**Floor-standing six-axis robot arm, 10 kg**

**Who it is for**
- Workshops that tend machine tools, coat, pack and palletise.
- They buy from our dealers, who install the arm and repair it on site with ordinary tools.

**Targets**
- Payload 10 kg at the tool face; reach 2032 mm to the wrist centre.
- Repeatability 0.1 mm.
- Each of the three main axes reaches 170°/s, each wrist axis 350°/s.
- The base axis swings through 290° or more.
- Arm mass 230 kg at most, so a small workshop crane can set it.
- Base at most 420 mm wide and 500 mm long, with its sockets but without cable plugs.

**Must fit**
- Floor: four M16 anchors on a 310 mm square.
- Tool face: ISO 9409-1-40-4-M6.
- Supply: 220 V, 3.3 kW. Controller and amplifiers stand in a separate cabinet.

**Surroundings and duty**
- Coolant mist, dust and paint spray: IP65.
- Two shifts a day, with fast reversals.
- Restarts without a new set-up after a month switched off.

**Safety and service**
- The arm must not fall when power fails.
- If a main axis runs away at full speed and load, it is halted, and the repair is small and cheap.
- A dealer's fitter can change any motor, or the arm's cables, on site.

**Business**
- 200 a year.
- Middle of the market: cost matters, but not ahead of reliability.
- We have turning, milling, grinding, gear cutting, sheet work, welding, painting and assembly. Regular suppliers provide castings, forgings, mouldings, extrusions, heat treatment, plating, drives and electronics.

**Design reasoning**

**What 10 kg at two metres asks**

Two links share the reach. The shoulder (J2) lies 180 mm ahead of the base axis (J1), the elbow (J3) 780 mm further, and the wrist centre 1062 mm out and 145 mm up from J3: 180 + 780 + √(1062² + 145²) = 2032 mm.

Stretched out, the load on J2 follows from estimated link masses: 9.81 × (10 × 1.96 + 23.7 × 0.39 + 22 × 0.78 + 17 × 1.35 + 4.5 × 1.85) ≈ 760 N m. By the same masses J3 needs about 260 N m; I allow 285. J1 carries no weight about its own axis, but its bearings are tilted by about 960 N m at rest.

**No balancer, no parallel link**

A two-stage cycloidal reducer rated at 1000 N m holds J2 without help, so a balancer would only add mass and service. Moving the J3 drive down to the shoulder with a parallel link would take 10.7 kg off the elbow and save 10.7 × 9.81 × 0.78 = 82 N m. It costs a second bar with its bearings, and a parallelogram goes flat within 180°. The geared elbow turns 245°.

The upper arm stands on one side of shoulder and elbow. A two-sided fork would be stiffer, but the free side is where the cables cross. The price is that J1's peak torque of 1225 N m tilts the J2 reducer, which bears 2700.

**Six drives**

Every motor has a brake and an absolute encoder. The motors are rated at 3000 rpm; I allow 80 % efficiency in the cycloidal reducers and 70 % in the strain-wave units after their no-load drag, and cap the result at what the reducer bears or the amplifier gives.

| Axis | Motor | Ratio | Rated / peak, N m | Speed |
|---|---|---|---|---|
| J1 | 2 kW | 135 | 688 / 1225 | 190°/s |
| J2 | 3 kW | 141 | 1000 / 1960 | 190°/s |
| J3 | 1.2 kW | 141 | 412 / 1029 | 200°/s |
| J4 | 400 W | 80 | 43 / 137 | 390°/s |
| J5 | 400 W | 80 | 34 / 74 | 390°/s |
| J6 | 150 W | 50 | 12 / 34 | 630°/s |

The payload at the tool face loads J5 with 10 × 9.81 × 0.112 = 11 N m.

A J1 motor on the axis would block the cables, so it stands 98.25 mm aside and drives a centre wheel, 28 to 103 teeth. These gears come before the reducer. Their 0.06 mm of play then moves the tool by 0.06 / 77.25 / 36.75 × 2144 = 0.045 mm; after the reducer it would be 1.7 mm.

The J5 motor sits in the wrist fork, 205 mm behind the wrist centre. In the elbow it would need a shaft and bevel gears through the forearm. Where it is, it costs J3 only 1.8 × 9.81 × 0.86 = 15 N m.

**The forearm needs its own bearing**

The forearm bends J4 with about 240 N m at rest and 600 while accelerating. The strain-wave unit's bearing allows 258. A 90 × 130 × 16 crossed-roller bearing therefore carries a hollow hub, and the reducer turns the hub through a bellows coupling, so the two bearings cannot fight. At the outputs of J1 to J3, in the J4 drive and at both ends of the forearm tube, a diamond pin beside the pilot only fixes the angle.

**Iron below, aluminium above**

Base and turret are ductile iron, since their mass loads no axis that lifts. An emergency stop may tilt the base with 3900 N m, which pulls two anchors with 3900 / (2 × 0.34) = 5.7 kN each.

The castings beyond J2 are A356-T6. The upper arm in iron would add about 20 kg. It is a hollow beam 75 mm thick and 118 wide at the waist, with 7 mm walls. With its rounded corners, a plain section of that width takes J2's full peak at 1960 N m / 68 cm³ = 29 MPa. The harness windows are weaker: their rims swell to 19 mm, and I still estimate 54 MPa when J1 reverses, where the casting endures about 60. A crack there would drop the forearm, so the rims must be thickened until the usual scatter of castings is covered, at some cost in mass. The forearm tube, 100 mm across with 7 mm walls, sees 600 N m / 44.5 cm³ = 13 MPa.

At 200 a year a sand pattern pays and a die for links this size does not. So the castings mostly get 1.5° of draft and 3 mm of stock, and bosses that keep threads blind. Caps, plates and gaskets of sheet are laser-cut without tooling. Hubs, rings and pulleys are turned, and running seats that must agree are ground in one holding.

**Cables that twist and bend**

All cables rise through J1 in a sleeve with a 35 mm acetal bore. Over 0.69 m, 146° makes 212° per metre; the cable allows 360.

The 20 mm harness crosses J2 and J3 in free loops outside the joints and runs inside the upper arm between them. It needs a 70 mm bend radius. I estimate 76 mm at J2 and 72 at J3, too little margin for an estimate: measure both loops over the whole range before release, and reroute them if they fall short. The J2 loop depends on a clamp turned 45° and on half a turn of twist put in at assembly. Four leads run on through the hollow J4 hub to a panel in the fork, and those of J6 cross J5 as flat spirals.

**When an axis runs away**

Polyurethane buffers take a slow overrun. At full speed one cheap part gives way:
- J1: a soft pin that bends through 30° would take 800 J, just what the arm brings. So the turret's dog carries a crush tube on each side, which takes 34 kN × 32 mm = 1088 J. The pin is turned from tempered 42CrMo4 and stays straight: struck 34 mm above its socket, it sees 1156 N m / 2.155 cm³ = 536 MPa and yields at 750. The tubes cost 38° of swing and leave 292°.
- J2: a crush tube takes 25 kN × 36 mm = 900 J, against 620.
- J3: 17 kN × 15 mm = 255 J, against 180.

The roots of the upper arm's steps may yield slightly in such a crash. So may the window rims: 34 kN at J1's stop bends the arm at J2 with 4700 N m, against 1225 in a reversal, which makes 54 × 4700 / 1225 = 207 MPa where the casting yields at 165. That would be no small repair: both need more metal, worked out to stay elastic at the stops' full force. J4 to J6 have no hard stops and rely on the controller.

**Sealing and memory**

Covers sit on nitrile gaskets, and rotary lip seals close the turning joints. A 2.4 Ah cell feeds the encoders' 0.3 mA for 8000 hours. Its holder opens from outside, so it can be changed with the controller on.

**Building and repairing it**

The J1 reducer goes into the turret, and both go onto the base. Then follow the J1 and J2 drives and the upper arm. Elbow and forearm are built on the bench and screwed on. The harness goes in before the last covers: its plugs pass the arm's windows, and the grommets and frames are split. Power and encoder plugs differ in size, and those of J4, J5 and J6 each have their own key. Each joint has two reamed holes for a gauge that restores its zero.

**Check against the brief**

- Payload 10 kg: met on static torque, 76 % of J2's rating and 69 % of J3's.
- Reach: met, 2032 mm.
- Repeatability 0.1 mm: to be tested.
- Speeds: met for each axis alone, 190°/s or more on the main axes (170 asked) and 390 or more at the wrist (350 asked). Moving together at full reach, J1 and J2 must share 250°/s to spare the J1 bearings.
- Base swing: met, 292° against 290.
- Mass: not shown. The budget is 195 kg, but the links add up to about 208 of the 230 allowed, before the upper arm's new metal; add up the final model before release and weigh the first arm.
- Base: met, 370 mm wide (limit 420) and 451 long (limit 500) with sockets and battery cap.
- Anchors and tool face: met, with four 18 mm holes on a 310 mm square, and four M6 on a 40 mm circle round a 25 mm recess.
- 220 V, 3.3 kW: to be tested. The motors total 7.15 kW, so the controller must share power over the cycle.
- IP65: to be tested. It doesn't cover solvent in paint spray, whose vapour can explode: ask the buyer what is sprayed. For solvent paint the whole arm must be explosion-protected, with its drives, battery and plugs, which this one isn't.
- Two shifts: not met yet, since the window rims are too thin. Then to be tested, above all the new rims and the harness guards, which touch the J1 and J2 motors and the elbow cover and need a clear path or wear pads there. The life of reducers and bearings must be worked out from the duty.
- A month switched off: met by calculation, 11 months on a fresh cell. After a year of two shifts with free weekends, 8000 − 4600 = 3400 hours are left, against 720.
- Power failure: every motor has a brake; holding is met at rest, with 15 × 141 = 2115 N m against 760 at J2 and 4 × 141 = 564 against 285 at J3. Stopping from full speed is to be tested.
- Runaway: not met yet, since the upper arm would yield at J1's stop. By calculation the crush tubes of all three axes have energy to spare once the motors are cut off. A range monitor in the cabinet, separate from the controller, does that through the stop circuit. It follows the encoders of J1 to J3. The stops lie 2.5° beyond the range, 13 ms at 190°/s, so it doesn't wait for the range's end: it trips when an axis would reach its stop within 40 ms, or when an encoder falls silent or jumps. It must also trip on overspeed: at its motor's 5000 rpm J1 turns at 222°/s and brings 800 × (222 / 190)² = 1092 J, more than its tube takes. The controller brakes toward each end at 2000°/s² at most, and so stays √(2 × 2.5 / 2000) = 50 ms away. That monitor and circuit act within 20 ms, and that a failing encoder gives itself away, is to be tested.
- Site repair: to be tested. The J6 motor comes out only after its reducer, and the cable clip inside the bolted-down base must be reached through the rear opening. The J2 and J3 brakes come off with their motors, so the arm must be propped first.
- Middle-market price: not costed.

The model that follows doesn't yet have the stronger upper arm. That holds up its release, since people could be hurt without it.

design.py (build123d, millimetres) builds the pieces and their assembly, and ends with product, the parts list, where each made piece names the folder of its shop programs. Its other words: bodies: what moves as one, the first standing still; joins: how the copies of a body hold; joints: a tree, each at 0 in the pose drawn; couples: gears, screws, belts and cables; cables: drawn only; order: each copy with the way it comes from, and how far; show: about six seconds of the product at work; stands: false if it is held, hung or bolted down; mounted: what a wall, door or bench holds; carries: the load of its use; yearly: how many are made in a year; spec: the ratings, loads, sizes and flows of such a product; drives: what moves each axis; tools: tool points with their payload; unit: two parts of one bought reducer or screw. Part 1 of 5:

FILE: design.py
"""Six-axis industrial arm: 10 kg payload, 2032 mm reach. x points to the rear, y to the upper arm's side, z up."""

import math
from functools import cache
from typing import NamedTuple

from build123d import *


# ---------------------------------------------------------------- axes
SHOULDER_OUT, SHOULDER_UP = 180, 505  # J2, ahead of J1 and above the floor
ARM_LENGTH = 780  # J2 to J3
ELBOW_UP = 145  # J3 to the J4 line
FOREARM_REACH = 1062  # above J3 to the wrist centre
TOOL_OUT = 112  # wrist centre to the tool face
J1_ANGLE = 13

# ---------------------------------------------------------------- shop sizes
DRAFT, STOCK = 1.5, 3  # castings
FIT, WIDE_FIT, PRESS = 0.04, 0.08, 0.02  # off the diameter of a pilot, and of one whose seat is circled; the interference of a bearing, as m5
FLOAT = 0.4  # end play of a support bearing's outer ring, since the reducer beside it locates the joint
NIP = 0.3  # left open behind a ring that screws draw against a bearing, so that they squeeze the bearing
LEAD = 0.6  # lead-in chamfers
GAP = 2  # between links that turn on each other
GASKET, GASKET_SET = 1, 0.8  # nitrile sheet, free and as squeezed
CORD, CORD_SET, GROOVE = 2, 1.5, 2.8  # O-rings: cord, groove depth and width
DOWEL, DOWEL_LENGTH, DRIVE_DOWEL, FLANGE_DOWEL = 6, 16, (4, 9), (3, 8)
# A dowel beside a pilot is a diamond pin, pressed in with its lands across the line to the pilot: it clocks the joint and leaves the centring to the pilot
DOWEL_SHANK, DRIVE_SHANK = (7, 8), (5, 4)  # diameter and length; thicker than the head, so it is shut in between its hole's floor and the mating face
DOWEL_LAND, DOWEL_WAIST = 1, 0.7  # the width of a land; the head's share of the diameter, toward the pilot
ZERO_HOLE = 4, 6  # each joint has two, one in either link; they take the pins of the mastering gauge when it stands at zero
PITCH = {3: 0.5, 4: 0.7, 5: 0.8, 6: 1, 8: 1.25, 10: 1.5, 12: 1.75}
CLEAR = {3: 3.4, 4: 4.5, 5: 5.5, 6: 6.6, 8: 9, 10: 11, 12: 13.5}
HEAD = {3: 5.5, 4: 7, 5: 8.5, 6: 10, 8: 13, 10: 16, 12: 18}
WASHER = {4: (9, 4.3, 0.8), 5: (10, 5.3, 1), 8: (16, 8.4, 1.6), 10: (20, 10.5, 2)}  # ISO 7089
IRON, STEEL, SHAFT_STEEL, GEAR = "ductile iron", "mild steel S235", "steel C45", "alloy steel 42CrMo4"
# The A356 castings leave the foundry heat-treated to T6, for which their routes have no step
CAST, LIGHT, SHEET, ACETAL, NITRILE = "aluminium A356", "aluminium 6061-T6", "aluminium 5052-H32", "acetal (POM)", "rubber NBR"
WAYS = {"+X": (1, 0, 0), "-X": (-1, 0, 0), "+Y": (0, 1, 0), "-Y": (0, -1, 0), "+Z": (0, 0, 1), "-Z": (0, 0, -1)}


class Servo(NamedTuple):
    """An AC servo motor with brake and absolute encoder. The flange face is z = 0, the shaft points to +z, the leads leave toward +x."""
    watts: int  # at MOTOR_RPM, and from there to the top speed
    top_rpm: int
    brake: float  # N m
    grams: int
    frame: float
    length: float
    flange: float
    pilot: float
    lip: float  # height of the pilot
    pcd: float
    screw: int
    shaft: float
    reach: float  # length of the shaft
    end_screw: int  # thread in its end
    key: tuple  # width, height, length, depth in the shaft, depth in the hub
    leads: tuple  # power and encoder outlets, behind the flange face
    plugs: tuple = ()  # threads of the two sockets, if it has no flying leads
    block: tuple = ()  # height, width and length of a block from which both leads leave rearward


class Cycloid(NamedTuple):
    """A two-stage cycloidal reducer with its main bearings. The output face is z = 0, the input lies toward +z."""
    ratio: float
    torque: tuple  # rated and peak, N m
    tilt: int  # what the main bearings bear in service, N m; twice that in an emergency stop
    grams: tuple  # case, carrier, input
    flange: float
    body: float
    carrier: float
    length: float
    flange_from: float
    flange_to: float
    pcd: float
    count: int
    screw: int
    out_pcd: float
    out_count: int
    out_screw: int
    bore: float


class Wave(NamedTuple):
    """A hollow strain wave unit with its crossed roller bearing. The flange's seat is z = 0, the output looks to +z."""
    ratio: float
    torque: tuple
    drag: float  # at the input without load, N m
    grams: tuple  # housing, output, input shaft
    flange: float
    thick: float
    pcd: float
    screw: int
    body: float
    depth: float
    out_z: float
    out_d: float
    out_pcd: float
    out_count: int
    out_screw: int
    bore: float
    in_z: float
    in_d: float
    in_pcd: float


class Stop(NamedTuple):
    """A pin, pressed to the floor of its socket; the end that stands out wears a polyurethane buffer."""
    d: int
    length: int
    proud: int
    buffer: int


class Damper(NamedTuple):
    """A crash damper: an aluminium tube that folds at an even force, once. It stands on z = 0, on a threaded stud."""
    d: int
    length: int
    stud: int
    newtons: int
    stroke: int


class Connector(NamedTuple):
    """A latching crimp connector whose wired socket snaps into a plate from behind. The plate's front is z = 0, and the latch looks to +y."""
    kind: str
    wide: float
    high: float


class Bore(NamedTuple):
    """A machined seat: (diameter, depth) of each step, from its mouth at `at`, which opens toward `way`."""
    way: str
    at: tuple
    steps: list
    lead: float = LEAD


class Holes(NamedTuple):
    """Like holes that open toward `way`, a side or a slant across y: "drill", "tap", "ream" or, in a jig and to the floor, "jig ream"; sink is the diameter and depth of a counterbore."""
    way: str
    spots: list
    d: float
    depth: float
    kind: str = "drill"
    sink: tuple = ()
    pitch: float = 0


class Groove(NamedTuple):
    """For an O-ring of this bore, in a face that looks toward `way`."""
    way: str
    at: tuple
    inside: float


class Facing(NamedTuple):
    """A machined face: all that stands above it within a rounded rectangle about `at` is cut away."""
    way: str
    at: tuple
    wide: float
    high: float
    corner: float
    deep: float = 15


class Turning(NamedTuple):
    """A turned piece about z: the (diameter, height) corners of its outside and its bore, from below."""
    outside: list
    inside: list
    lead: float = LEAD


def steps(start, *lengths):
    """Corners from `start` upward; each length is (diameter, end) or, for a cone, (diameter, diameter, end)."""
    corners = []
    for *sizes, end in lengths:
        corners += [(sizes[0], start)] * (corners[-1:] != [(sizes[0], start)]) + [(sizes[-1], end)]
        start = end
    return corners


def facing(way, at=(0, 0, 0)):
    """The plane through `at` that looks along `way`."""
    return Plane(at, x_dir=(1, 0, 0) if "Y" in way or "Z" in way else (0, 1, 0), z_dir=WAYS.get(way, way))


def ring(way, at, pcd, count, start=None):
    """Spots on a pitch circle; without a start they straddle the plane's x."""
    start = 180 / count if start is None else start
    turns = [math.radians(start + 360 * k / count) for k in range(count)]
    return [tuple(facing(way, at).from_local_coords((pcd / 2 * math.cos(t), pcd / 2 * math.sin(t)))) for t in turns]


def zero_holes(way, *spots):
    return Holes(way, list(spots), *ZERO_HOLE, "jig ream")


def stop_seat(way, at, stop, sunk=0):
    """The pin's socket, under a spot face so deep for the buffer."""
    return Bore(way, at, [(stop.buffer + 2, sunk)] * bool(sunk) + [(stop.d - STOP_PRESS, sunk + stop.length - stop.proud)])


def clip_arm(bundle):
    """From the screw of a P-clip to the middle of what it holds."""
    return bundle / 2 + CLIP_BAND + CLIP_SCREW


def leaning(radius, angle, y):
    """The spot at an angle forward of straight up, about a joint that lies along y."""
    return (-radius * math.sin(math.radians(angle)), y, radius * math.cos(math.radians(angle)))


def flanks(joint, radius, y, stop, damper, ends):
    """The planes that a joint's dampers stand on, with x outward. Each damper touches the pin's circle where the pin has crushed it half way; an end is that angle and the sense of travel."""
    back = stop.buffer / 2 + damper.length - damper.stroke / 2
    return [Plane(Vector(joint) + leaning(radius, angle, y) + leaning(back, angle + 90 * sense, 0), x_dir=leaning(1, angle, 0), z_dir=leaning(1, angle - 90 * sense, 0)) for angle, sense in ends]


def off_flank(flank, corners):
    """Corners given as (outward, before the flank, radius), as (x, z, radius); they run the same way round for both ends of a range."""
    return [(at.X, at.Z, radius) for out, before, radius in corners[::-round(flank.y_dir.Y)] for at in [flank.from_local_coords((out, 0, before))]]


def flank_relief(flank, damper):
    """What is milled from a lug to give its flank: the outline, and the floor's y."""
    inner, outer = -damper.d / 2 - RELIEF_CORNER, damper.d / 2 + 3 * RELIEF_CORNER
    corners = [(inner, 0), (outer, 0), (outer, 2 * RELIEF_CORNER + 2), (inner, 2 * RELIEF_CORNER + 2)]
    return off_flank(flank, [(*corner, RELIEF_CORNER) for corner in corners]), flank.origin.Y - damper.d / 2 - 1


def damper_tap(flank, damper):
    return Holes(tuple(flank.z_dir), [tuple(flank.origin)], damper.stud, (DAMPER_STUD + 0.4) * damper.stud, "tap")


# ---------------------------------------------------------------- bought drives
J1_MOTOR = Servo(2000, 5000, 12, 9500, 130, 225, 12, 110, 5, 145, 8, 22, 55, 8, (6, 6, 40, 3.5, 2.8), (112, 202), (23, 12))
J2_MOTOR = Servo(3000, 5000, 15, 12000, 130, 235, 12, 110, 5, 145, 8, 22, 55, 8, (6, 6, 40, 3.5, 2.8), (122, 212), (23, 12))
J3_MOTOR = Servo(1200, 5000, 4, 4400, 80, 175, 8, 70, 3, 90, 5, 19, 35, 6, (6, 6, 25, 3.5, 2.8), (105, 158), (17, 12))
J4_MOTOR = J5_MOTOR = Servo(400, 6000, 1.5, 1800, 60, 135, 7, 50, 3, 70, 5, 14, 30, 5, (5, 5, 20, 3, 2.3), (40, 72))
J6_MOTOR = Servo(150, 6000, 0.48, 750, 40, 110, 5, 30, 2.5, 46, 4, 8, 25, 3, (2, 2, 14, 1.2, 1), (22, 22), block=(7, 14, 14))
J1_REDUCER = Cycloid(36.75, (980, 2450), 2450, (8000, 10100, 1400), 250, 199, 172, 68, 24, 46, 233, 12, 10, 142, 10, 12, 71)
J2_REDUCER = Cycloid(141, (1000, 2500), 2700, (5200, 7200, 600), 208, 179, 146, 80, 22, 46, 194, 16, 8, 104, 12, 10, 38)
J3_REDUCER = Cycloid(141, (412, 1029), 1660, (2600, 3450, 250), 155, 128, 104, 66, 20, 40, 142, 16, 6, 80, 12, 8, 34)
J4_REDUCER = Wave(80, (63, 137), 0.5, (1428, 420, 200), 115, 9, 102, 4, 90, 27.5, 21, 76, 57, 12, 4, 29, -33.5, 42, 35.5)
J5_REDUCER = Wave(80, (34, 74), 0.33, (938, 276, 120), 95, 8, 84, 3, 74, 25.5, 19, 62, 46, 8, 4, 21, -31.5, 34, 27.5)
# Ordered with eight output threads, which lie between the tool's, with a dowel hole, and without seals on its input; O-rings at the motor ring and the tool flange shut in its grease, which is for life
J6_REDUCER = Wave(50, (16, 34), 0.13, (680, 200, 100), 84, 7, 74, 3, 64, 28.5, 20, 54, 40, 8, 3, 19, -35.5, 32, 25.5)
# Stretched out and loaded, the arm tilts the J1 reducer with 960 N m at rest and with 1660 when J2 speeds up at 5.5 rad/s2. Raised by 35 degrees and swung by J1 at full speed, it gives 1730.
# The controller reckons this moment along every path, with its centrifugal and Coriolis parts, and keeps it within the rating: where J1 and J2 move together at full reach,
# they have 4 rad/s2 each and share 250 degrees a second, which gives 2400 N m. An emergency stop from there gives 3900 of the 4900 allowed.
J1_LIMIT, J2_LIMIT = 1225, 1960  # N m at the joint, by the amplifier
MOTOR_RPM, MOTOR_PEAK, CYCLOID_EFFICIENCY, WAVE_EFFICIENCY = 3000, 3, 0.8, 0.7
SHAFT_COLLAR, SOCKET_THREAD, LEAD_OUT, MOTOR_CAP = 2, 8, 2, 0.86  # the shaft's collar beyond the pilot; lead outlets beyond the frame; the encoder cap's share of it
WAVE_SCREWS, WAVE_IN_SCREWS, WAVE_PROUD = 12, 6, 3  # the output's pilot stands proud of the housing
WAVE_PILOT, WAVE_THREAD = 2, 1.5  # the threads are so many diameters deep
CYCLOID_PILOT, CYCLOID_THREAD, CYCLOID_MESH = 4, 20, 16  # depth of the carrier in its seat, of its threads, and of the input gear in it
CASE_RING, PILOT_RING = 13, 4  # the case's O-ring, from its input end; the bore of the one under a motor's flange, over its pilot
J2_GEAR_SCREW, J3_GEAR_SCREW = 60, 30
J1_BEARING, PINION_BEARING, J4_BEARING, J5_BEARING = (60, 78, 10), (35, 55, 10), (90, 130, 16), (80, 100, 10)  # 6812, 6907, crossed roller 9016, 6816
J1_SEAL, J4_SEAL, J5_SEAL = (45, 62, 8), (100, 120, 12), (75, 95, 10)  # DIN 3760
# The buffers take a slow overrun. At full speed, reach and load J1 brings 800 J, J2 620 J and J3 180 J; then one cheap part gives way at a known force, and is renewed.
# J1: a damper folds at 34 kN and takes 1088 J; that tilts the J2 reducer with 4700 of the 5400 N m allowed.
# Its tempered pin is struck 34 above the socket and sees 536 MPa, where it yields at 750; the socket sees 210, where ductile iron yields at 250.
# J2: a damper folds at 25 kN and takes 900 J; that tilts the J1 reducer with 3900 of 4900 N m. J3: a damper folds at 17 kN and takes 255 J; that pulls a hub screw of J4 with 6.7 of 10.7 kN.
# The pins of J2 and J3 stay straight. Their sockets see 110 and 125 MPa and the J3 lugs 150, where A356-T6 yields at 165.
J1_STOP, J2_STOP, J3_STOP = Stop(28, 105, 57, 42), Stop(30, 90, 40, 44), Stop(30, 50, 20, 44)
J1_DAMPER, J2_DAMPER, J3_DAMPER = Damper(32, 50, 8, 34000, 32), Damper(28, 56, 8, 25000, 36), Damper(16, 28, 6, 17000, 15)
DAMPER_STUD, RELIEF_CORNER = 1.5, 9  # the stud is so many diameters long
STOP_PRESS, BUFFER_GRIP = 0.03, 0.4  # off the bored socket, as P7, and off the buffer's bore
GREASE_PLUG = 8  # DIN 908, M8 x 1
VENT, VENT_THREAD, VENT_HIGH = 25, 8, 46

# ---------------------------------------------------------------- cables and what holds them
HARNESS, MAIN_LEADS, J3_LEADS, LEADS = 20, (9, 6), (6.5, 5), (5, 4.5)  # diameters; of each pair, the power and the encoder cable
CABLE_BEND, LOOP_BEND = 3.1, 4  # diameters: where a cable lies still, and in a loop that a joint flexes
J2_LOOP, J3_LOOP = (180, 280), (100, 200)  # how far the harness's free loops reach ahead of these joints, and aside toward their motors
J3_LOOP_DROPS, J3_LOOP_START = (440, 200, 170), 120  # that loop's corners below J3, and its first one before the entry frame's seat
J1_BUNDLE, J4_BUNDLE, J5_BUNDLE = 30, 11.5, 9.5  # what crosses these joints, bunched
J1_WAYS = [(0, 5, HARNESS)] + [(side * x, y, d) for side in (1, -1) for (x, y), d in zip(((4.6, -8.8), (11, -4.2)), MAIN_LEADS)]  # x, y, diameter: harness, J1 pair, J2 pair
J4_WAYS = [(y, z, d) for y in (-2.4, 2.4) for z, d in zip((2.2, -2.5), LEADS)]  # y, z, diameter: J5 pair, J6 pair
CONNECTORS = {"power": Connector("8 poles at 4.2 mm, 600 V 9 A", 18, 10), "encoder": Connector("10 poles at 3 mm, 250 V 5 A", 16, 7)}  # two poles of each carry the screens
CONNECTOR_KEYS = {"J4": ("A", -3), "J5": ("B", 0), "J6": ("C", 3)}  # code, and place of the rib
CONNECTOR_BACK, CONNECTOR_FRONT, PLUG_TOP, LATCH, PANEL, PANEL_PLAY = 14, 9, 20, 4, 2, 0.3
ENTRY, ENTRY_WINDOW, ENTRY_SCREWS = (76, 34, 12), (48, 26), 62  # split frames, whose windows pass the harness with its plugs on
CLIP_BAND, CLIP_WIDE, CLIP_SCREW, CLIP_NUT = 2, 12, 5, 4
CLAMP_WIDE, CLAMP_SCREWS, BEND_RELIEF = 36, 22, 30  # each moving loop of the harness runs between such a clamp and an entry frame, with a tapered sleeve at both

# ---------------------------------------------------------------- belts, HTD 5M, 9 wide
BELT_PITCH, BELT_WIDTH, BELT_BACK, BELT_LAND = 5, 9, 1.17, 0.57
BELT_TOOTH = [(0.58, 1.94), (1.07, 1.61), (1.44, 0.97), (1.8, 0)]  # half a tooth: along the belt, below the land
PULLEY_TEETH, PULLEY_DEPTH = 38, 2.2
PULLEY_ROOT, PULLEY_FLANK, PULLEY_TIP = 1.6, 6, 0.5  # the groove's radius, the angle at which its flanks open, and the radius to the rim
PULLEY_D = round(PULLEY_TEETH * BELT_PITCH / math.pi - 2 * BELT_LAND, 2)
J4_BELT, J5_BELT = 340, 600
J4_CENTRES, J5_CENTRES = ((length - PULLEY_TEETH * BELT_PITCH) / 2 for length in (J4_BELT, J5_BELT))
BELT_ON_MOTOR, BELT_ON_INPUT = 23.5, 3  # the belt's middle, beyond the motor's face and the reducer's input end
PULLEY_BACK, PULLEY_WEB, PULLEY_FRONT = -4, 4, 9
PULLEY_FACE, PULLEY_FLANGE, PULLEY_HUB = 11, (63, 1.5), (30, 8)  # the motors' pulleys
PLATE_THICK, PLATE_SIZE, PLATE_SLOTS, PLATE_SLIDE = 5, (68, 106), (18, 43), 6  # slotted motor plates

# ---------------------------------------------------------------- base
FOOT, FOOT_THICK, FOOT_CORNER = 370, 20, 30
ANCHOR_SQUARE, ANCHOR, ANCHOR_SEAT = 310, 18, 25  # M16 anchors
BASE_TOP, BASE_NECK, BASE_CEILING = 205, 131, 178
BASE_CONE = [(0, 10), (163, 10), (BASE_NECK + 1, 183, 40), (BASE_NECK, BASE_TOP + STOCK), (0, BASE_TOP + STOCK)]
BASE_ROOM = [(0, -28), (133, -28), (135, -STOCK), (135, 22), (149, 34, 8), (123, BASE_CEILING - STOCK, 10), (48, BASE_CEILING - STOCK), (48, BASE_TOP + STOCK), (46, 232), (0, 232)]
RIB_APART, RIB_OUT, RIB_TOP = 34, 212, 112
BOX_REAR, BOX_WIDE, BOX_TOP, BOX_ROOM = 234, 206, 195, 146
BOX_WINDOW, BOX_MIDDLE = (144, 136), 100
REAR_PLATE, REAR_PLATE_THICK = (184, 172), 12
FLOOR_PLATE, FLOOR_PLATE_THICK, FLOOR_RECESS = 304, 3, 7
SPOT_FACE = 2  # under the buffers and the entry frames
J1_STOP_AT, VENT_AT, BOX_PLUG_AT, STOP_BOSS = (162, 0, BOX_TOP + 3), (208, -28, BOX_TOP + 2), (186, 62, BOX_TOP + 6), 56
CARRIER_Z = BASE_TOP - CYCLOID_PILOT
BASE_SOLE = Facing("-Z", (20, 0, 0), 480, 400, 10)
BASE_FACE = Facing("+Z", (0, 0, BASE_TOP), 360, 360, 180)
BASE_REAR = Facing("+X", (BOX_REAR, 0, BOX_MIDDLE), 240, 240, 10)
BASE_SEAT = Bore("+Z", (0, 0, BASE_TOP), [(J1_REDUCER.carrier, CYCLOID_PILOT), (102, 32)])
BASE_GROOVE = Groove("+Z", (0, 0, CARRIER_Z), 160)
BASE_RECESS = Bore("-Z", (0, 0, 0), [(FLOOR_PLATE + 2, FLOOR_RECESS)])
ANCHORS = Holes("+Z", [(x * ANCHOR_SQUARE / 2, y * ANCHOR_SQUARE / 2, ANCHOR_SEAT + 2) for x in (-1, 1) for y in (-1, 1)], ANCHOR, 28, sink=(34, 2))
FLOOR_DOWELS = Holes("-Z", [(0, y, 0) for y in (-172, 172)], 12, 12, "ream")
CARRIER_HOLES = Holes("-Z", ring("-Z", (0, 0, BASE_CEILING - STOCK), J1_REDUCER.out_pcd, J1_REDUCER.out_count), CLEAR[J1_REDUCER.out_screw], 27, sink=(20, STOCK))
CARRIER_DOWEL = Holes("+Z", ring("+Z", (0, 0, CARRIER_Z), J1_REDUCER.out_pcd, 1, 0), *DOWEL_SHANK, "ream")
FLOOR_TAPS = Holes("-Z", ring("-Z", (0, 0, FLOOR_RECESS), FLOOR_PLATE - 14, 12), 5, 8, "tap")
REAR_TAPS = Holes("+X", [(BOX_REAR, y, BOX_MIDDLE + z) for y in (-82, 0, 82) for z in (-77, 0, 77) if y or z], 5, 8.5, "tap")
J1_STOP_SEAT = stop_seat("+Z", J1_STOP_AT, J1_STOP, SPOT_FACE)
BASE_ZERO = zero_holes("-Y", (0, -BASE_NECK - 1, BASE_TOP - 8))
# Grease goes in at the deck, down through the J1 reducer, and out by a port in its carrier and a plug in the base's neck
DRAIN_AT, DRAIN, DRAIN_Z = (-66, 0, CARRIER_Z), 6, 187
DRAIN_GROOVE, DRAIN_PORT = Groove("+Z", DRAIN_AT, 8), Holes("+Z", [DRAIN_AT], DRAIN, CARRIER_Z - DRAIN_Z)
DRAIN_TAP = Holes("-X", [(-BASE_NECK - 1, 0, DRAIN_Z)], GREASE_PLUG, 12, "tap", pitch=1)
DRAIN_WAY = Holes("-X", DRAIN_TAP.spots, GREASE_PLUG - 1, BASE_NECK + DRAIN_AT[0] + 4)
J1_LOOP = [(0, 0, 28), (-96, -68, 28), (-96, -68, 148), (100, -68, 148)]  # the cables hang from the sleeve round these corners to a clip
BASE_CLIP_TAP = Holes("-Z", [(J1_LOOP[3][0], J1_LOOP[3][1] + clip_arm(J1_BUNDLE), J1_LOOP[3][2] + J1_BUNDLE / 2 + CLIP_BAND - 2.5)], 5, 14, "tap", (22, 2.5))
BASE_EARTH = Holes("-Z", [(0, 98, 166)], 4, 10, "tap", (22, 2.5))  # on a boss under the top
VENT_TAP = Holes("+Z", [VENT_AT], VENT, 15, "tap", (34, 2), 1.5)
BOX_PLUG_TAP = Holes("+Z", [BOX_PLUG_AT], GREASE_PLUG, 20, "tap", (16, 2), 1)
SOCKET, SOCKET_CUTOUT, SOCKET_SCREWS, SOCKET_LEVELS = (114, 43), (86, 35), (103, 32), (47, -13)  # cut-out and fixing of size 16B, for power and for signals
SOCKET_LEVERS, SOCKET_POLES = 57, ((10, 4), (12, 6))  # width over the levers; contacts along and across
BOARD, BOARD_CORNER, BOARD_THICK, BOARD_SCREWS, BOARD_AT, SPACER = (64, 30), 2, 1.6, (56, 22), (25, -48), (6, 3.2, 10)  # 5 clear of the cast window
BOARD_IN, BOARD_OUT = (-18, 0), [(18, -5), (18, 5)]  # the battery's plug, and those for the encoders of J1 and J2 and of the harness
# The encoders' cell lies in a holder whose cap unscrews from outside. It is changed yearly with the controller on, and no plate comes off for it
CELL, CELL_PIP, CELL_TOP = (14.3, 50.3), (5.1, 1.2), 15
CONTACT, CONTACT_FREE = (10, 8.4, 6), 11  # the spring under it, which is fast in the holder and carries its minus lead: outside, inside and fitted length; free length
HOLDER, HOLDER_BODY, HOLDER_COLLAR, HOLDER_NECK, HOLDER_THREAD = 20, (18, 44), (24, 3), 10, 10
HOLDER_AT, EARTH_AT = (-38, -54), (65, 2)
LUG_PALM, LUG_TUBE, LUG_REACH = 1.6, 4.2, 14  # ring terminals of the earth leads

# ---------------------------------------------------------------- J1 gears and turret
MODULE, PINION_TEETH, WHEEL_TEETH, BACKLASH = 1.5, 28, 103, 0.03
J1_CENTRES = MODULE * (PINION_TEETH + WHEEL_TEETH) / 2
J1_INPUT_TOP, J1_INPUT_D, J1_INPUT_PCD, J1_INPUT_SCREWS = 80, 88, 75, 6
WHEEL_Z, WHEEL_WIDE, WHEEL_SINK = CARRIER_Z + J1_INPUT_TOP, 18, 3
J1_BEARING_Z, J1_SEAL_Z = 304, 317
SLEEVE, SLEEVE_BORE, SLEEVE_FLANGE, SLEEVE_PCD, SLEEVE_LENGTH = 45, 39, 98, 87, 130
SLEEVE_THICK, SLEEVE_LINING, LINING_FLANGE, LINING_PCD = 5, 2, (60, 4), 52
DECK_WAYS = [(1.15 * x, 1.15 * y, d) for x, y, d in J1_WAYS]
GROMMET_HEAD, GROMMET_DEEP, GROMMET_GRIP = (5, 3), 8, 0.6  # split grommets that grip the cables
SKIRT_Z, SKIRT, TURRET, DECK = BASE_TOP + GAP, BASE_NECK, 138, 341
DECK_RECESS = 116, 64, 3.5  # outside, inside, depth
PEDESTAL, PEDESTAL_TOP, PEDESTAL_BACK = 146, 378, -30
PINION_LENGTH, PINION_WIDE, PINION_COLLAR, END_WASHER = 94, 20, (38, 4), (30, 5)
PINION_SHELF = 76, 299, 314  # carries the pinion's bearing, just above the wheel: diameter, bottom, top
ARM_IN = 100  # the upper arm's inner face
OUTPUT_Y, DRUM_END, J2_FACE = ARM_IN + CYCLOID_PILOT, ARM_IN - 3, -65
J2_AT = (-SHOULDER_OUT, 0, SHOULDER_UP)
J2_STOP_OUT, LUG_END = 138, DRUM_END - 1
J2_FLANKS = flanks(J2_AT, J2_STOP_OUT, 78, J2_STOP, J2_DAMPER, ((173, 1), (-90, -1)))  # the buffer meets its dampers 2.5 degrees beyond the range
J2_LUGS = [[(-70, 4.5, 4), (tip, 4.5, 6), (tip, -22, 8)] for tip in (34, 20)]  # as cast; the lower one runs into the deck
LUG_CROTCH = (84 - SHOULDER_OUT, SHOULDER_UP - 98, 16)  # where their backs meet
J1_DOG, DOG_THICK, J1_DAMPER_Z = [(-190, 211, 6), (-118, 211), (-118, 338), (-146, 356, 6), (-190, 268, 20)], 64, 230  # carries a damper on each side
J1_ENDS = flanks((0, 0, 0), J1_STOP_AT[0], J1_DAMPER_Z, J1_STOP, J1_DAMPER, ((64.2, 1), (115.8, -1)))  # as if J1 lay along y; the buffer meets its dampers 2.5 degrees beyond the range
J1_FLANKS = [Plane(at, x_dir=out, z_dir=away) for at, out, away in [[(v.X, v.Z, v.Y) for v in (end.origin, end.x_dir, end.z_dir)] for end in J1_ENDS]]
J2_DRUM_R = 113.5
TURRET_DRUM = [(0, SKIRT_Z - 9), (SKIRT, SKIRT_Z - 9), (SKIRT, 246, 6), (TURRET, 256, 6), (TURRET, DECK + 9), (0, DECK + 9)]
TURRET_ROOM = [(0, 168), (123, 175), (123, 244, 2), (96.5, 244), (96.5, 277), (123, 289, 6), (123, 326, 8), (48, 326, 5), (47, 300), (36, 300), (36, 311), (28, 311), (28, 322), (21, 322), (21, 358), (0, 366)]
PINION_ROOM = [(0, 267), (25, 267, 4), (29, 281), (52, 290, 6), (52, 400), (0, 400)]
J2_DRUM = [(0, J2_FACE - STOCK), (86, J2_FACE - STOCK), (92, -32, 6), (J2_DRUM_R - 2, -24, 8), (J2_DRUM_R, 0), (J2_DRUM_R - 2.5, DRUM_END + STOCK), (0, DRUM_END + STOCK)]
J2_ROOM = [(0, -92), (50, -92), (52, J2_FACE - STOCK), (52, -39), (78, -38, 6), (102, -12, 8), (102, 12, 6), (86.5, 20), (86.5, 61), (102, 61, 2), (102, DRUM_END + STOCK), (100, 124), (0, 124)]
STRUT = [(-243, 424), (-126, 320), (-62, 320), (-64, 362, 30), (-36, 440, 16), (60, 380, 12), (60, 330), (100, 330), (98, 392, 25), (-108, 581), (-180, 505)]
STRUT_THICK, NECK_RIB = 50, [(-238, 430), (-123, 326), (-108, 336), (-224, 444)]
LUG_APART, LUG_Z, LUG_OUT = 82, 277, 145  # pads for the transport brackets, on both sides
TURRET_RIM = Facing("-Z", (0, 0, SKIRT_Z), 290, 290, 145)
TURRET_SEAT = Bore("-Z", (0, 0, SKIRT_Z), [(J1_REDUCER.flange + 2, CARRIER_Z + J1_REDUCER.flange_to - SKIRT_Z), (J1_REDUCER.body, 76)])
J1_BEARING_SEAT = Bore("-Z", (0, 0, J1_BEARING_Z - 4), [(J1_BEARING[1], 4 + J1_BEARING[2] + FLOAT)], 0)
J1_SEAL_SEAT = Bore("-Z", (0, 0, J1_BEARING_Z + J1_BEARING[2] + FLOAT), [(J1_SEAL[1], J1_SEAL_Z + J1_SEAL[2] - J1_BEARING_Z - J1_BEARING[2] - FLOAT)])
SLEEVE_HOLE = Bore("-Z", (0, 0, J1_SEAL_Z + J1_SEAL[2]), [(SLEEVE + 2, 18)], 0)
J1_CASE_TAPS = Holes("-Z", ring("-Z", (0, 0, CARRIER_Z + J1_REDUCER.flange_to), J1_REDUCER.pcd, J1_REDUCER.count), J1_REDUCER.screw, 16, "tap")
J1_MOTOR_AT = (0, -J1_CENTRES, PEDESTAL_TOP)
PEDESTAL_FACE = Facing("+Z", (0, -104, PEDESTAL_TOP), 166, 166, 10)
J1_MOTOR_SEAT = Bore("+Z", J1_MOTOR_AT, [(J1_MOTOR.pilot, 7)])
J1_MOTOR_GROOVE = Groove("+Z", J1_MOTOR_AT, J1_MOTOR.pilot + PILOT_RING)
PINION_SEAT = Bore("+Z", (0, -J1_CENTRES, PINION_SHELF[2]), [(PINION_BEARING[1], PINION_SHELF[2] - PINION_SHELF[1] + 1)])
J1_MOTOR_TAPS = Holes("+Z", ring("+Z", J1_MOTOR_AT, J1_MOTOR.pcd, 4), 8, 16, "tap")
J1_GREASE = Holes("+Z", [(x, 92, DECK - 2) for x in (0, 45)], GREASE_PLUG, 17, "tap", (16, 2), 1)
PEDESTAL_FRONT = -168
PEDESTAL_PLUG = Holes("-Y", [(0, PEDESTAL_FRONT - 6, 323)], GREASE_PLUG, 26, "tap", (16, 2), 1)
TURRET_ZEROS = zero_holes("-Y", (0, -SKIRT, SKIRT_Z + 9)), zero_holes("-X", (1 - SHOULDER_OUT - J2_DRUM_R, 45, SHOULDER_UP))  # J1, J2
J2_RIM = Facing("+Y", (-SHOULDER_OUT, DRUM_END, SHOULDER_UP), 232, 232, 116)
J2_SEAT = Bore("+Y", J2_RIM.at, [(J2_REDUCER.flange + 2, DRUM_END - OUTPUT_Y + J2_REDUCER.flange_to), (J2_REDUCER.body, J2_REDUCER.length)])
J2_CASE_TAPS = Holes("+Y", ring("+Y", (-SHOULDER_OUT, OUTPUT_Y - J2_REDUCER.flange_to, SHOULDER_UP), J2_REDUCER.pcd, J2_REDUCER.count), 8, 18, "tap")
J2_MOTOR_AT = (-SHOULDER_OUT, J2_FACE, SHOULDER_UP)
J2_MOTOR_FACE = Facing("-Y", J2_MOTOR_AT, 180, 180, 90)
J2_MOTOR_SEAT = Bore("-Y", J2_MOTOR_AT, [(J2_MOTOR.pilot, 28)])
J2_MOTOR_GROOVE = Groove("-Y", J2_MOTOR_AT, J2_MOTOR.pilot + PILOT_RING)
J2_MOTOR_TAPS = Holes("-Y", ring("-Y", J2_MOTOR_AT, J2_MOTOR.pcd, 4), 8, 16, "tap")
J2_GREASE = Holes("-Y", ring("-Y", J2_MOTOR_AT, 144, 2), GREASE_PLUG, 30, "tap", pitch=1)
LUG_TAPS = [Holes(way, [(x, side * (LUG_OUT + 2), LUG_Z) for x in (-LUG_APART, LUG_APART)], 10, 20, "tap", (22, 2)) for way, side in (("-Y", -1), ("+Y", 1))]
CLIP_HOLE = Holes("+Y", [(-12, STRUT_THICK, 462)], CLEAR[5], STRUT_THICK + 1, sink=(10, 3))  # the screw goes through the strut, since the J1 motor stands before the clip
CLAMP_SEAT = Facing("+Z", (-SHOULDER_OUT, 0, SHOULDER_UP + 119), 70, 50, 10)  # on a pad on top of the J2 drum
CLAMP_PAD = CLAMP_WIDE + 6, -24, 18  # length, and its ends in y
CLAMP_TURN = 45  # the clamp aims toward the J2 motor's side, so that its loop stays open when the upper arm swings past
TURRET_CLAMP_TAPS = Holes("+Z", ring("+Z", (-SHOULDER_OUT, -7, CLAMP_SEAT.at[2]), CLAMP_SCREWS, 2, CLAMP_TURN), 5, 10, "tap")
J2_DAMPER_TAPS = [damper_tap(flank, J2_DAMPER) for flank in J2_FLANKS]

# ---------------------------------------------------------------- upper arm, about J2
ARM_OUT, ARM_PARTING, ARM_PAD, ARM_FLOOR, ARM_WALL = 175, 122, 150, 128, 7
ARM_ENDS, ARM_WAIST = (92, 73), 3300  # radii of the two ends, and of the sides between them
SHOULDER_STEP = [(-115, -115), (115, -115), (115, 32), (42, 106, 14), (-42, 106, 14), (-115, 32)]
ELBOW_STEP = [(-100, 100), (-100, -48), (-34, -126, 14), (34, -126, 14), (100, -48), (100, 100)]  # about J3
ARM_POCKETS = [(0, 65, 52, 30), (ARM_LENGTH - 58, 26, ARM_LENGTH, 53)]  # middle and radius of both ends of each pocket
ARM_HOLLOW = (118, ARM_LENGTH - 138)
HATCH, HATCH_HOLE, HATCH_THICK, HATCH_SCREWS, HATCH_Y = (66, 32), (34, 18), 3, 50, ARM_OUT + 1
HATCH_LEVELS, ENTRY_LEVELS = (165, ARM_LENGTH - 176), (196, ARM_LENGTH - 315)
ENTRY_RIM = 19, 50, 200  # inside, the wall swells round each window: its thickness there, and its length at the top and at the foot
ENTRY_MOUTH = 38  # the harness bends away through this cone in the rim
CAP_THICK, CAP_INSET = 3, 3
STEP_FILLET = 10  # at the foot of the steps, where the beam leads its load into its ends; it runs out at the caps' edges
J3_STOP_OUT, J3_STOP_ANGLE = 116, 166
ARM_STOP_SEATS = [stop_seat("-Y", (0, ARM_IN, J2_STOP_OUT), J2_STOP, SPOT_FACE),
                  stop_seat("-Y", tuple(Vector(leaning(J3_STOP_OUT, J3_STOP_ANGLE, ARM_IN)) + (0, 0, ARM_LENGTH)), J3_STOP, SPOT_FACE)]
ENTRY_FACES = [Facing("-Y", (0, ARM_IN + SPOT_FACE, z), ENTRY[0] + 6, ENTRY[1] + 6, 10) for z in ENTRY_LEVELS]
ENTRY_TAPS = Holes("-Y", [(x * ENTRY_SCREWS / 2, *face.at[1:]) for face in ENTRY_FACES for x in (-1, 1)], 5, 10, "tap")
ARM_EARTH = Holes("-Y", [(13, 148, ENTRY_LEVELS[1] + 3)], 4, 8, "tap")  # on a boss behind the upper window
ARM_EARTH_SEAT = Bore("-Y", tuple(Vector(ARM_EARTH.spots[0]) - (0, 2, 0)), [(16, 2)], 0)
ARM_ZEROS = zero_holes("-X", (-ARM_ENDS[0], ARM_PARTING, 0)), zero_holes("+X", (ARM_ENDS[1], ARM_PARTING, ARM_LENGTH))  # J2, J3
ARM_JOINTS = [(0, J2_REDUCER), (ARM_LENGTH, J3_REDUCER)]
ARM_SEATS = [Bore("-Y", (0, ARM_IN, z), [(unit.carrier, CYCLOID_PILOT)]) for z, unit in ARM_JOINTS]
ARM_HEADS = [Bore("+Y", (0, ARM_FLOOR + STOCK, z), [(unit.out_pcd + HEAD[unit.out_screw] + 6, STOCK)], 0) for z, unit in ARM_JOINTS]
ARM_HOLES = [Holes("-Y", ring("-Y", (0, OUTPUT_Y, z), unit.out_pcd, unit.out_count), CLEAR[unit.out_screw], 28) for z, unit in ARM_JOINTS]
ARM_DOWELS = Holes("-Y", [(unit.out_pcd / 2, OUTPUT_Y, z) for z, unit in ARM_JOINTS], *DOWEL_SHANK, "ream")
# Grease goes in at the motor's face of J2 and J3, through the reducer, and out of the carrier's middle by a plug under the cap
OUTLET_TAPS = Holes("+Y", [(0, ARM_FLOOR, z) for z, _ in ARM_JOINTS], GREASE_PLUG, 10, "tap", pitch=1)
OUTLET_WAYS = Holes("+Y", OUTLET_TAPS.spots, GREASE_PLUG - 1, ARM_FLOOR - OUTPUT_Y + 1)
SHOULDER_CAP_SPOTS = [(x, z) for z, across in ((-68, 39), (10, 77), (80, 40)) for x in (-across, across)]
ELBOW_CAP_SPOTS = [(x, z) for z, across in ((53, 31), (-12, 61), (-104, 28)) for x in (-across, across)]
CAP_TAPS = Holes("+Y", [(x, ARM_PAD, z) for x, z in SHOULDER_CAP_SPOTS] + [(x, ARM_PAD, ARM_LENGTH + z) for x, z in ELBOW_CAP_SPOTS], 4, 9, "tap")
HATCH_FACES = [Facing("+Y", (0, HATCH_Y, z), 84, 50, 12) for z in HATCH_LEVELS]
HATCH_TAPS = Holes("+Y", [(x * HATCH_SCREWS / 2, HATCH_Y, z) for z in HATCH_LEVELS for x in (-1, 1)], 4, 8, "tap")

# ---------------------------------------------------------------- elbow, about J3
ELBOW_FRONT, ELBOW_REAR, ELBOW_COVER_END = -100, 55, 95
ELBOW_LOW, ELBOW_HIGH, ELBOW_HALF, ELBOW_WALL = 75, 269, 78, 8
ELBOW_DRUM, ELBOW_WEB, ELBOW_POCKET, POCKET_TOP, J3_FACE = 87, (-106, 92), 76, 66, -10
J3_RING = [(0, 60), (85, 60), (83.5, DRUM_END + STOCK), (0, DRUM_END + STOCK)]
J3_ROOM = [(0, -20), (33, -20), (32, 0), (33, 12), (47.5, 13, 4), (48.5, 33), (60, 33), (61, 67), (74, 67), (76, 110), (0, 110)]
NOSE, NOSE_END, NOSE_FLARE, FLARE_UP = 142, -195, (-138, 76, 106), 8  # the flare starts there and meets the front as an ellipse, whose middle lies above the axis
GUSSET, GUSSET_THICK = [(-80, 84), (-146, 84), (-126, 38, 20), (-70, -40)], 16  # under the nose, on the arm's side
COLLAR, COLLAR_LONG, COLLAR_PCD, BEARING_CAP_THICK = 152, 17, 141, 8  # the nose ends in a collar and the J4 bearing's cap
COLLAR_X = NOSE_END + BEARING_CAP_THICK
J4_OUTPUT_X, J4_BEARING_X, J4_SEAL_X, CAP_RING_X = -140, -150, -182, -171
J4_SEAT_X = J4_OUTPUT_X + J4_REDUCER.out_z
J4_BELT_X = J4_SEAT_X - J4_REDUCER.in_z + BELT_ON_INPUT
J4_MOTOR_AT = (J4_BELT_X + BELT_ON_MOTOR, 0, ELBOW_UP + J4_CENTRES)
J4_POST_X = J4_MOTOR_AT[0] - PLATE_THICK
NOSE_ROOM = [(0, 85), (42, 85), (42, 122), (56, 122, 2), (56, 153), (62, 153, 2), (62, 222), (0, 232)]
ELBOW_OPENING, ELBOW_PADS, ELBOW_PAD_TOP = (120, 96, 261), (-62, 22), 274
ELBOW_RIM = Facing("+X", (ELBOW_REAR, 0, 177), 180, 214, 10)
NOSE_FACE = Facing("-X", (COLLAR_X, 0, ELBOW_UP), 170, 170, 85)
J4_SEAT = Bore("-X", NOSE_FACE.at, [(J4_BEARING[1] + WIDE_FIT, J4_BEARING_X - COLLAR_X), (J4_REDUCER.flange + 3, J4_SEAT_X - COLLAR_X), (J4_REDUCER.body, 97)])
CAP_RING = J4_BEARING[1] + 2 * CORD_SET, (CAP_RING_X - GROOVE / 2, 0, ELBOW_UP)  # diameter and front of the groove for the cap's O-ring
COLLAR_TAPS = Holes("-X", ring("-X", NOSE_FACE.at, COLLAR_PCD, 12), 4, 10, "tap")
J4_CASE_TAPS = Holes("-X", ring("-X", (J4_SEAT_X, 0, ELBOW_UP), J4_REDUCER.pcd, WAVE_SCREWS), 4, 13, "tap")
J4_POSTS = Holes("+X", [(J4_POST_X + 2, y * PLATE_SLOTS[1], J4_MOTOR_AT[2] + z * PLATE_SLOTS[0]) for y in (-1, 1) for z in (-1, 1)], 5, 14, "tap", (20, 2))
ELBOW_COVER_TAPS = Holes("+X", [(ELBOW_REAR, y, z) for y in (-68, 68) for z in (104, 172, 240)], 4, 8.5, "tap")
J3_RIM = Facing("+Y", (0, DRUM_END, 0), 176, 176, 88)
J3_SEAT = Bore("+Y", J3_RIM.at, [(J3_REDUCER.flange + 2, DRUM_END - OUTPUT_Y + J3_REDUCER.flange_to), (J3_REDUCER.body, 62)])
J3_CASE_TAPS = Holes("+Y", ring("+Y", (0, OUTPUT_Y - J3_REDUCER.flange_to, 0), J3_REDUCER.pcd, J3_REDUCER.count), 6, 17, "tap")
J3_MOTOR_FACE = Bore("-Y", (0, J3_FACE - STOCK, 0), [(114, STOCK)], 0)
J3_MOTOR_SEAT = Bore("-Y", (0, J3_FACE, 0), [(J3_MOTOR.pilot, 25)])
J3_MOTOR_GROOVE = Groove("-Y", J3_MOTOR_SEAT.at, J3_MOTOR.pilot + PILOT_RING)
J3_MOTOR_TAPS = Holes("-Y", ring("-Y", J3_MOTOR_SEAT.at, J3_MOTOR.pcd, 4), 5, 14, "tap")
J3_GREASE = Holes("-Y", ring("-Y", J3_MOTOR_SEAT.at, 97, 2), GREASE_PLUG, 26, "tap", pitch=1)
J3_FLANKS = flanks((0, 0, 0), J3_STOP_OUT, 88, J3_STOP, J3_DAMPER, ((80, -1), (-23, 1)))  # the buffer meets its dampers 2.5 degrees beyond the range
J3_LUG = [(-60, 4.5, 4), (14, 4.5, 5), (14, -22, 8), (-85, -40, 4)]  # as cast
J3_DAMPER_TAPS = [damper_tap(flank, J3_DAMPER) for flank in J3_FLANKS]
ELBOW_PAD_GAP = Facing("+Z", (sum(ELBOW_PADS) / 2, 0, ELBOW_HIGH + 0.5), 170, 40, 20)  # parts two cast bars into four pads
ELBOW_PAD_FACES = [Facing("+Z", (x, 0, ELBOW_PAD_TOP), 40, 120, 10) for x in ELBOW_PADS]
ELBOW_PAD_TAPS = Holes("+Z", [(x, y, ELBOW_PAD_TOP) for x in ELBOW_PADS for y in (-34, 34)], 5, 7, "tap")
COVER_WALL, COVER_STOCK, COVER_X = 4, 2, ELBOW_REAR + GASKET_SET
ELBOW_COVER_RIM = Facing("-X", (COVER_X, 0, 172), 190, 230, 10)
ELBOW_COVER_HOLES = Holes("+X", [(ELBOW_COVER_END, y, z) for _, y, z in ELBOW_COVER_TAPS.spots], CLEAR[4], ELBOW_COVER_END - COVER_X + 0.1, sink=(8, 12))
# The harness is clipped to the housing and enters by a grommet in an open notch, so the cover comes off without a cable on it
HARNESS_X, HARNESS_Y, COVER_FLOOR = 70, 2, (ELBOW_LOW + 1.5, ELBOW_LOW + 11.5)
HARNESS_WAY = Facing("+X", (HARNESS_X - HARNESS / 2 - CLIP_BAND, HARNESS_Y + 4.5, -5), 42, 200, 10, 35)
ELBOW_CLIP_TAP = Holes("+X", [(HARNESS_WAY.at[0], HARNESS_Y + clip_arm(HARNESS), 50)], 5, 10, "tap")
ELBOW_CLAMP_Z = -44  # the loop ends here, and the J3 leads branch off between this clamp and the clip
ELBOW_CLAMP_TAPS = ELBOW_CLIP_TAP._replace(spots=[(*ELBOW_CLIP_TAP.spots[0][:2], ELBOW_CLAMP_Z + z * CLAMP_SCREWS / 2) for z in (-1, 1)])
COVER_NOTCH = Facing("-Z", (HARNESS_X - 16, HARNESS_Y, COVER_FLOOR[1] + 3), 64, 32, 15, 20)
# The bracket for the connectors of J4 to J6 stands on the J4 axis behind the cover, with a tab forward for the clip of the wrist's cables
BRACKET_X, BRACKET_WIDE, BRACKET_TOP, BRACKET_SPOTS = 30, 112, 35, [(y, 16) for y in (-50, 50)]
BRACKET_COLUMNS, BRACKET_ROWS = (-26, 0, 26), (25, 8)  # J4, J5, J6; power, encoder
TAB, TAB_LENGTH, TAB_BEND, TAB_TOP = (-12, 22), 74, 2, -J4_BUNDLE / 2 - CLIP_BAND
TAB_HOLE = clip_arm(J4_BUNDLE), TAB_LENGTH - 8  # aside, forward
BRACKET_TAPS = Holes("+X", [(BRACKET_X + 2, y, ELBOW_UP + z) for y, z in BRACKET_SPOTS], 4, 11, "tap", (14, 2))
ELBOW_ZEROS = zero_holes("+X", (ELBOW_DRUM - 1, 50, 0)), zero_holes("+Z", (COLLAR_X + 9, 0, ELBOW_UP + COLLAR / 2))  # J3, J4

# ---------------------------------------------------------------- J4 hub and forearm
HUB_STEP, HUB_BORES, HUB_FLANGE, HUB_SPIGOT, HUB_PCD, HUB_SCREWS = 56, (73, 89), 12, (98, 4), 121, 8
HUB_LENGTH = J4_OUTPUT_X - NOSE_END + GAP + HUB_FLANGE  # from the reducer's output to the forearm
LINER, LINER_BORE, LINER_FLANGE, LINER_PCD, LINER_LENGTH = 27, 23, 44, 36, 132
FORK_REAR = 352  # behind the wrist centre
TUBE, TUBE_WALL, TUBE_FLANGE, TUBE_COLLAR = 100, 7, 21, (108, 16)  # the collar is at the front, and the fork's neck runs on from it
TUBE_LENGTH = FOREARM_REACH + J4_OUTPUT_X - HUB_LENGTH - FORK_REAR
TUBE_RIB_LENGTH, TUBE_RIB = 365, 14
FORK_SPIGOT, FORK_PCD, FORK_SCREWS, TUBE_WEB, TUBE_WAY = (84, 4), 68, 8, 21, 52
TUBE_REAR = Facing("+X", (0, 0, 0), 170, 170, 85)
TUBE_FRONT = Facing("-X", (-TUBE_LENGTH, 0, 0), 120, 120, 60)
TUBE_REAR_SEAT = Bore("+X", TUBE_REAR.at, [(HUB_SPIGOT[0], HUB_SPIGOT[1] + 1)])
TUBE_FRONT_SEAT = Bore("-X", TUBE_FRONT.at, [(FORK_SPIGOT[0], FORK_SPIGOT[1] + 1), (TUBE_WAY, TUBE_WEB + 3)])
TUBE_GROOVES = Groove("+X", TUBE_REAR.at, 104), Groove("-X", TUBE_FRONT.at, 90)
TUBE_FRONT_FLOOR = (FORK_SPIGOT[1] + 1 - TUBE_LENGTH, 0, 0)
TUBE_REAR_HOLES = Holes("+X", ring("+X", TUBE_REAR.at, HUB_PCD, HUB_SCREWS), CLEAR[6], 26)
TUBE_FRONT_TAPS = Holes("-X", ring("-X", TUBE_FRONT_FLOOR, FORK_PCD, FORK_SCREWS), 6, 18, "tap")
TUBE_REAR_DOWEL = Holes("+X", ring("+X", TUBE_REAR.at, HUB_PCD, 1, 0), DOWEL, 9, "ream")

TUBE_FRONT_DOWEL = Holes("-X", ring("-X", TUBE_FRONT_FLOOR, FORK_PCD, 1, 0), *DOWEL_SHANK, "ream")
TUBE_ZERO = zero_holes("+Z", (-TUBE_FLANGE / 2, 0, NOSE / 2))
NOTCH_CUTTER, NOTCH_RUN, NOTCH_UNDER = 8, 10.6, 5.6  # flats under the heads of the flange screws

# ---------------------------------------------------------------- fork and wrist, about the wrist centre
FORK_R, FORK_CENTRES, FORK_HALF, FORK_WALL, WRIST_HALF = 70, 270, 78, 7, 100
COVER_BOSS = 11  # round the covers' screws, slim so that it freezes with the wall
CHEEK_IN, CHEEK_OUT, FORK_THROAT = 48, 56, 104
TILT_HALF, TILT_PILOT = 36, 2
J5_OUTPUT_Y = TILT_HALF - TILT_PILOT
J5_SEAT_Y = J5_OUTPUT_Y + J5_REDUCER.out_z
J5_BELT_Y = J5_SEAT_Y - J5_REDUCER.in_z + BELT_ON_INPUT
J5_MOTOR_AT = (J5_CENTRES, J5_BELT_Y - BELT_ON_MOTOR, 0)
J5_BEARING_Y, STUB_LENGTH, STUB_SPIGOT, STUB_BORE, STUB_PCD = -52, 30, (56, 4), 48, 65
STUB_PLAY = 0.3  # round its spigot: the stub finds its place from the bearing, and is then clamped
COVER_SPOTS = [(x, z * (FORK_R - 9)) for x in (55, 140, 262) for z in (-1, 1)] + [(9 - FORK_R, 0), (FORK_CENTRES + FORK_R - 9, 0)]
FORK_PAD, FORK_PAD_X, FORK_PAD_TOP = (112, 72), 206, 74
FORK_MARK, MARK_TOP = (0, -63), FORK_R + 9
MARK_SLOT = Facing("+Z", (*FORK_MARK, FORK_R + 2), 10, 40, 4.9)  # parts the J5 zero mark into two nubs
FORK_SIDES = [Facing(way, (FORK_CENTRES / 2, side * FORK_HALF, 0), 430, 160, 10) for way, side in (("-Y", -1), ("+Y", 1))]
FORK_END = Facing("+X", (FORK_REAR + FORK_SPIGOT[1] + 1, 0, 0), 120, 120, 60)
FORK_HEADS = 330, 80  # the forearm's screws are set from the motor bay: place and diameter of their seat
FORK_HOLES = Holes("+X", ring("+X", FORK_END.at, FORK_PCD, FORK_SCREWS), CLEAR[6], FORK_END.at[0] - FORK_HEADS[0] + 1)
FORK_WAY = Bore("+X", FORK_END.at, [(TUBE_WAY, FORK_END.at[0] - FORK_HEADS[0] + 4)])
FORK_DOWEL = Holes("+X", ring("+X", FORK_END.at, FORK_PCD, 1, 0), DOWEL, 10, "ream")
J5_POCKET = Bore("+Y", (0, CHEEK_OUT, 0), [(J5_REDUCER.flange + 2, CHEEK_OUT - J5_SEAT_Y + J5_REDUCER.thick), (J5_REDUCER.body, 19)])
J5_CASE_TAPS = Holes("+Y", ring("+Y", (0, J5_SEAT_Y - J5_REDUCER.thick, 0), J5_REDUCER.pcd, WAVE_SCREWS), 3, 7.5, "tap")
J5_SEAL_Y = J5_BEARING_Y + J5_SEAL[2] + 1
J5_BEARING_SEAT = Bore("-Y", (0, J5_BEARING_Y - 13, 0), [(J5_BEARING[1], 13 + FLOAT), (J5_SEAL[1], 13 + J5_SEAL_Y - J5_BEARING_Y), (J5_SEAL[0] + 5, 28)])
CARTRIDGE_Y, CARTRIDGE_PCD, CARTRIDGE_NOTCH = J5_BEARING_SEAT.at[1], 107, (40, 20)
CARTRIDGE_FACE = Facing("-Y", (8, CARTRIDGE_Y, 0), 120, 120, 60, 4)
CARTRIDGE_TAPS = Holes("-Y", ring("-Y", J5_BEARING_SEAT.at, CARTRIDGE_PCD, 2), 3, 7, "tap")
J5_POSTS = Holes("+Y", [(J5_CENTRES + x * PLATE_SLOTS[0], J5_MOTOR_AT[1] + 2, z * PLATE_SLOTS[1]) for x in (-1, 1) for z in (-1, 1)], 5, 14, "tap", (20, 2))
FORK_COVER_TAPS = [Holes(side.way, [(x, side.at[1], z) for x, z in COVER_SPOTS], 4, 10, "tap") for side in FORK_SIDES]
FORK_PAD_FACE = Facing("+Z", (FORK_PAD_X, 0, FORK_PAD_TOP), 130, 90, 10)
FORK_PAD_TAPS = Holes("+Z", [(FORK_PAD_X + x, y, FORK_PAD_TOP) for x in (-44, 44) for y in (-25, 25)], 4, 6, "tap")
FORK_CLIP_TAP = Holes("-Y", [(85, -FORK_HALF, clip_arm(J5_BUNDLE))], 5, 10, "tap")  # on a post beside the cartridge
# The plate for the connectors of J5 and J6 lies in the motor bay, under the idle side's cover
WRIST_PANEL_AT, WRIST_PANEL, WRIST_PANEL_SPOTS = (149, -44, 0), (38, 104), [(0, z) for z in (-46, 46)]
WRIST_SOCKETS = [(-9, 12, 90), (-9, -12, 90), (8, 24, -90), (8, -24, -90)]  # place and turn: J5 pair, J6 pair
WRIST_PANEL_TAPS = Holes("-Y", [(WRIST_PANEL_AT[0] + x, WRIST_PANEL_AT[1] - 2, z) for x, z in WRIST_PANEL_SPOTS], 4, 11, "tap", (13, 2))
# The J6 leads cross J5 as two flat spirals. Wound or unwound by 130 degrees, they lie between radius 19 and 44
COIL_RADII, COIL_START, COIL_TURNS = (39, 20), 80, 2
STUB_WAYS, STUB_GROMMET_Y = [(14, side * 5, d) for side, d in zip((-1, 1), LEADS)], -42  # x, z, diameter
FORK_ZERO = zero_holes("+Z", MARK_SLOT.at)
WRIST_COVER_DEEP = WRIST_HALF - FORK_HALF - GASKET_SET
WRIST_COVER_RIM = Facing("-Z", (0, 0, 0), 440, 170, 10)
WRIST_COVER_HOLES = Holes("+Z", [(x - FORK_CENTRES / 2, y, WRIST_COVER_DEEP) for x, y in COVER_SPOTS], CLEAR[4], 23, sink=(8, 5))
FLANGE_THICK, FLANGE_RIM, FLANGE_RECESS, FLANGE_PCD = 12, 50, (25, 6), 40  # ISO 9409-1-40-4-M6
J6_SEAT_X = FLANGE_THICK + J6_REDUCER.out_z - TOOL_OUT
J6_MOTOR_X, J6_PLATE_SPOTS = -30, [(y, z) for y in (-10, 10) for z in (-26.5, 26.5)]
TILT_HIGH, TILT_TAIL, TILT_NOSE_R = 43, 90, 45
TILT_SIDE = [(-63, -TILT_HIGH), (14, -TILT_HIGH, 60), (TILT_TAIL, -30, 12), (TILT_TAIL, 30, 12), (14, TILT_HIGH, 60), (-63, TILT_HIGH)]
TILT_NOSE = [(0, 24), (TILT_HALF - 1, 24), (TILT_HALF - 1, 56), (TILT_NOSE_R, 63, 3), (TILT_NOSE_R, 90), (0, 90)]
TILT_FACE = Facing("-X", (J6_SEAT_X, 0, 0), 116, 116, 58)
TILT_SIDES = [Facing(way, (0, side * TILT_HALF, 0), 92, 92, 46) for way, side in (("-Y", -1), ("+Y", 1))]
J6_SEAT = Bore("-X", TILT_FACE.at, [(J6_REDUCER.body, J6_MOTOR_X - J6_SEAT_X)])
J6_CASE_TAPS = Holes("-X", ring("-X", TILT_FACE.at, J6_REDUCER.pcd, WAVE_SCREWS), 3, 11, "tap")
J6_PLATE_TAPS = Holes("-X", [(J6_MOTOR_X, y, z) for y, z in J6_PLATE_SPOTS], 3, 8, "tap")
J5_OUTPUT_SEAT = Bore("+Y", (0, TILT_HALF, 0), [(J5_REDUCER.out_d, TILT_PILOT)], 0.4)
STUB_SEAT = Bore("-Y", (0, -TILT_HALF, 0), [(STUB_SPIGOT[0], 63)])
J5_OUTPUT_HOLES = Holes("+Y", ring("+Y", (0, J5_OUTPUT_Y, 0), J5_REDUCER.out_pcd, J5_REDUCER.out_count), CLEAR[4], 8)
STUB_TAPS = Holes("-Y", ring("-Y", STUB_SEAT.at, STUB_PCD, 4), 4, 11, "tap")
LEAD_NOTCH = Bore("-X", (J6_MOTOR_X, -21, 0), [(20, 12)], 0)  # passes the J6 motor's lead block and its connectors
TILT_ZEROS = zero_holes("+Z", (0, 0, TILT_HIGH), (J6_SEAT_X + 8, 0, TILT_NOSE_R))  # J5; J6, against the tool flange's pin hole


# ---------------------------------------------------------------- turned pieces, each from the face that it sits on
WHEEL_TOP, WHEEL_SEAT = WHEEL_WIDE - WHEEL_SINK, J1_BEARING_Z - WHEEL_Z
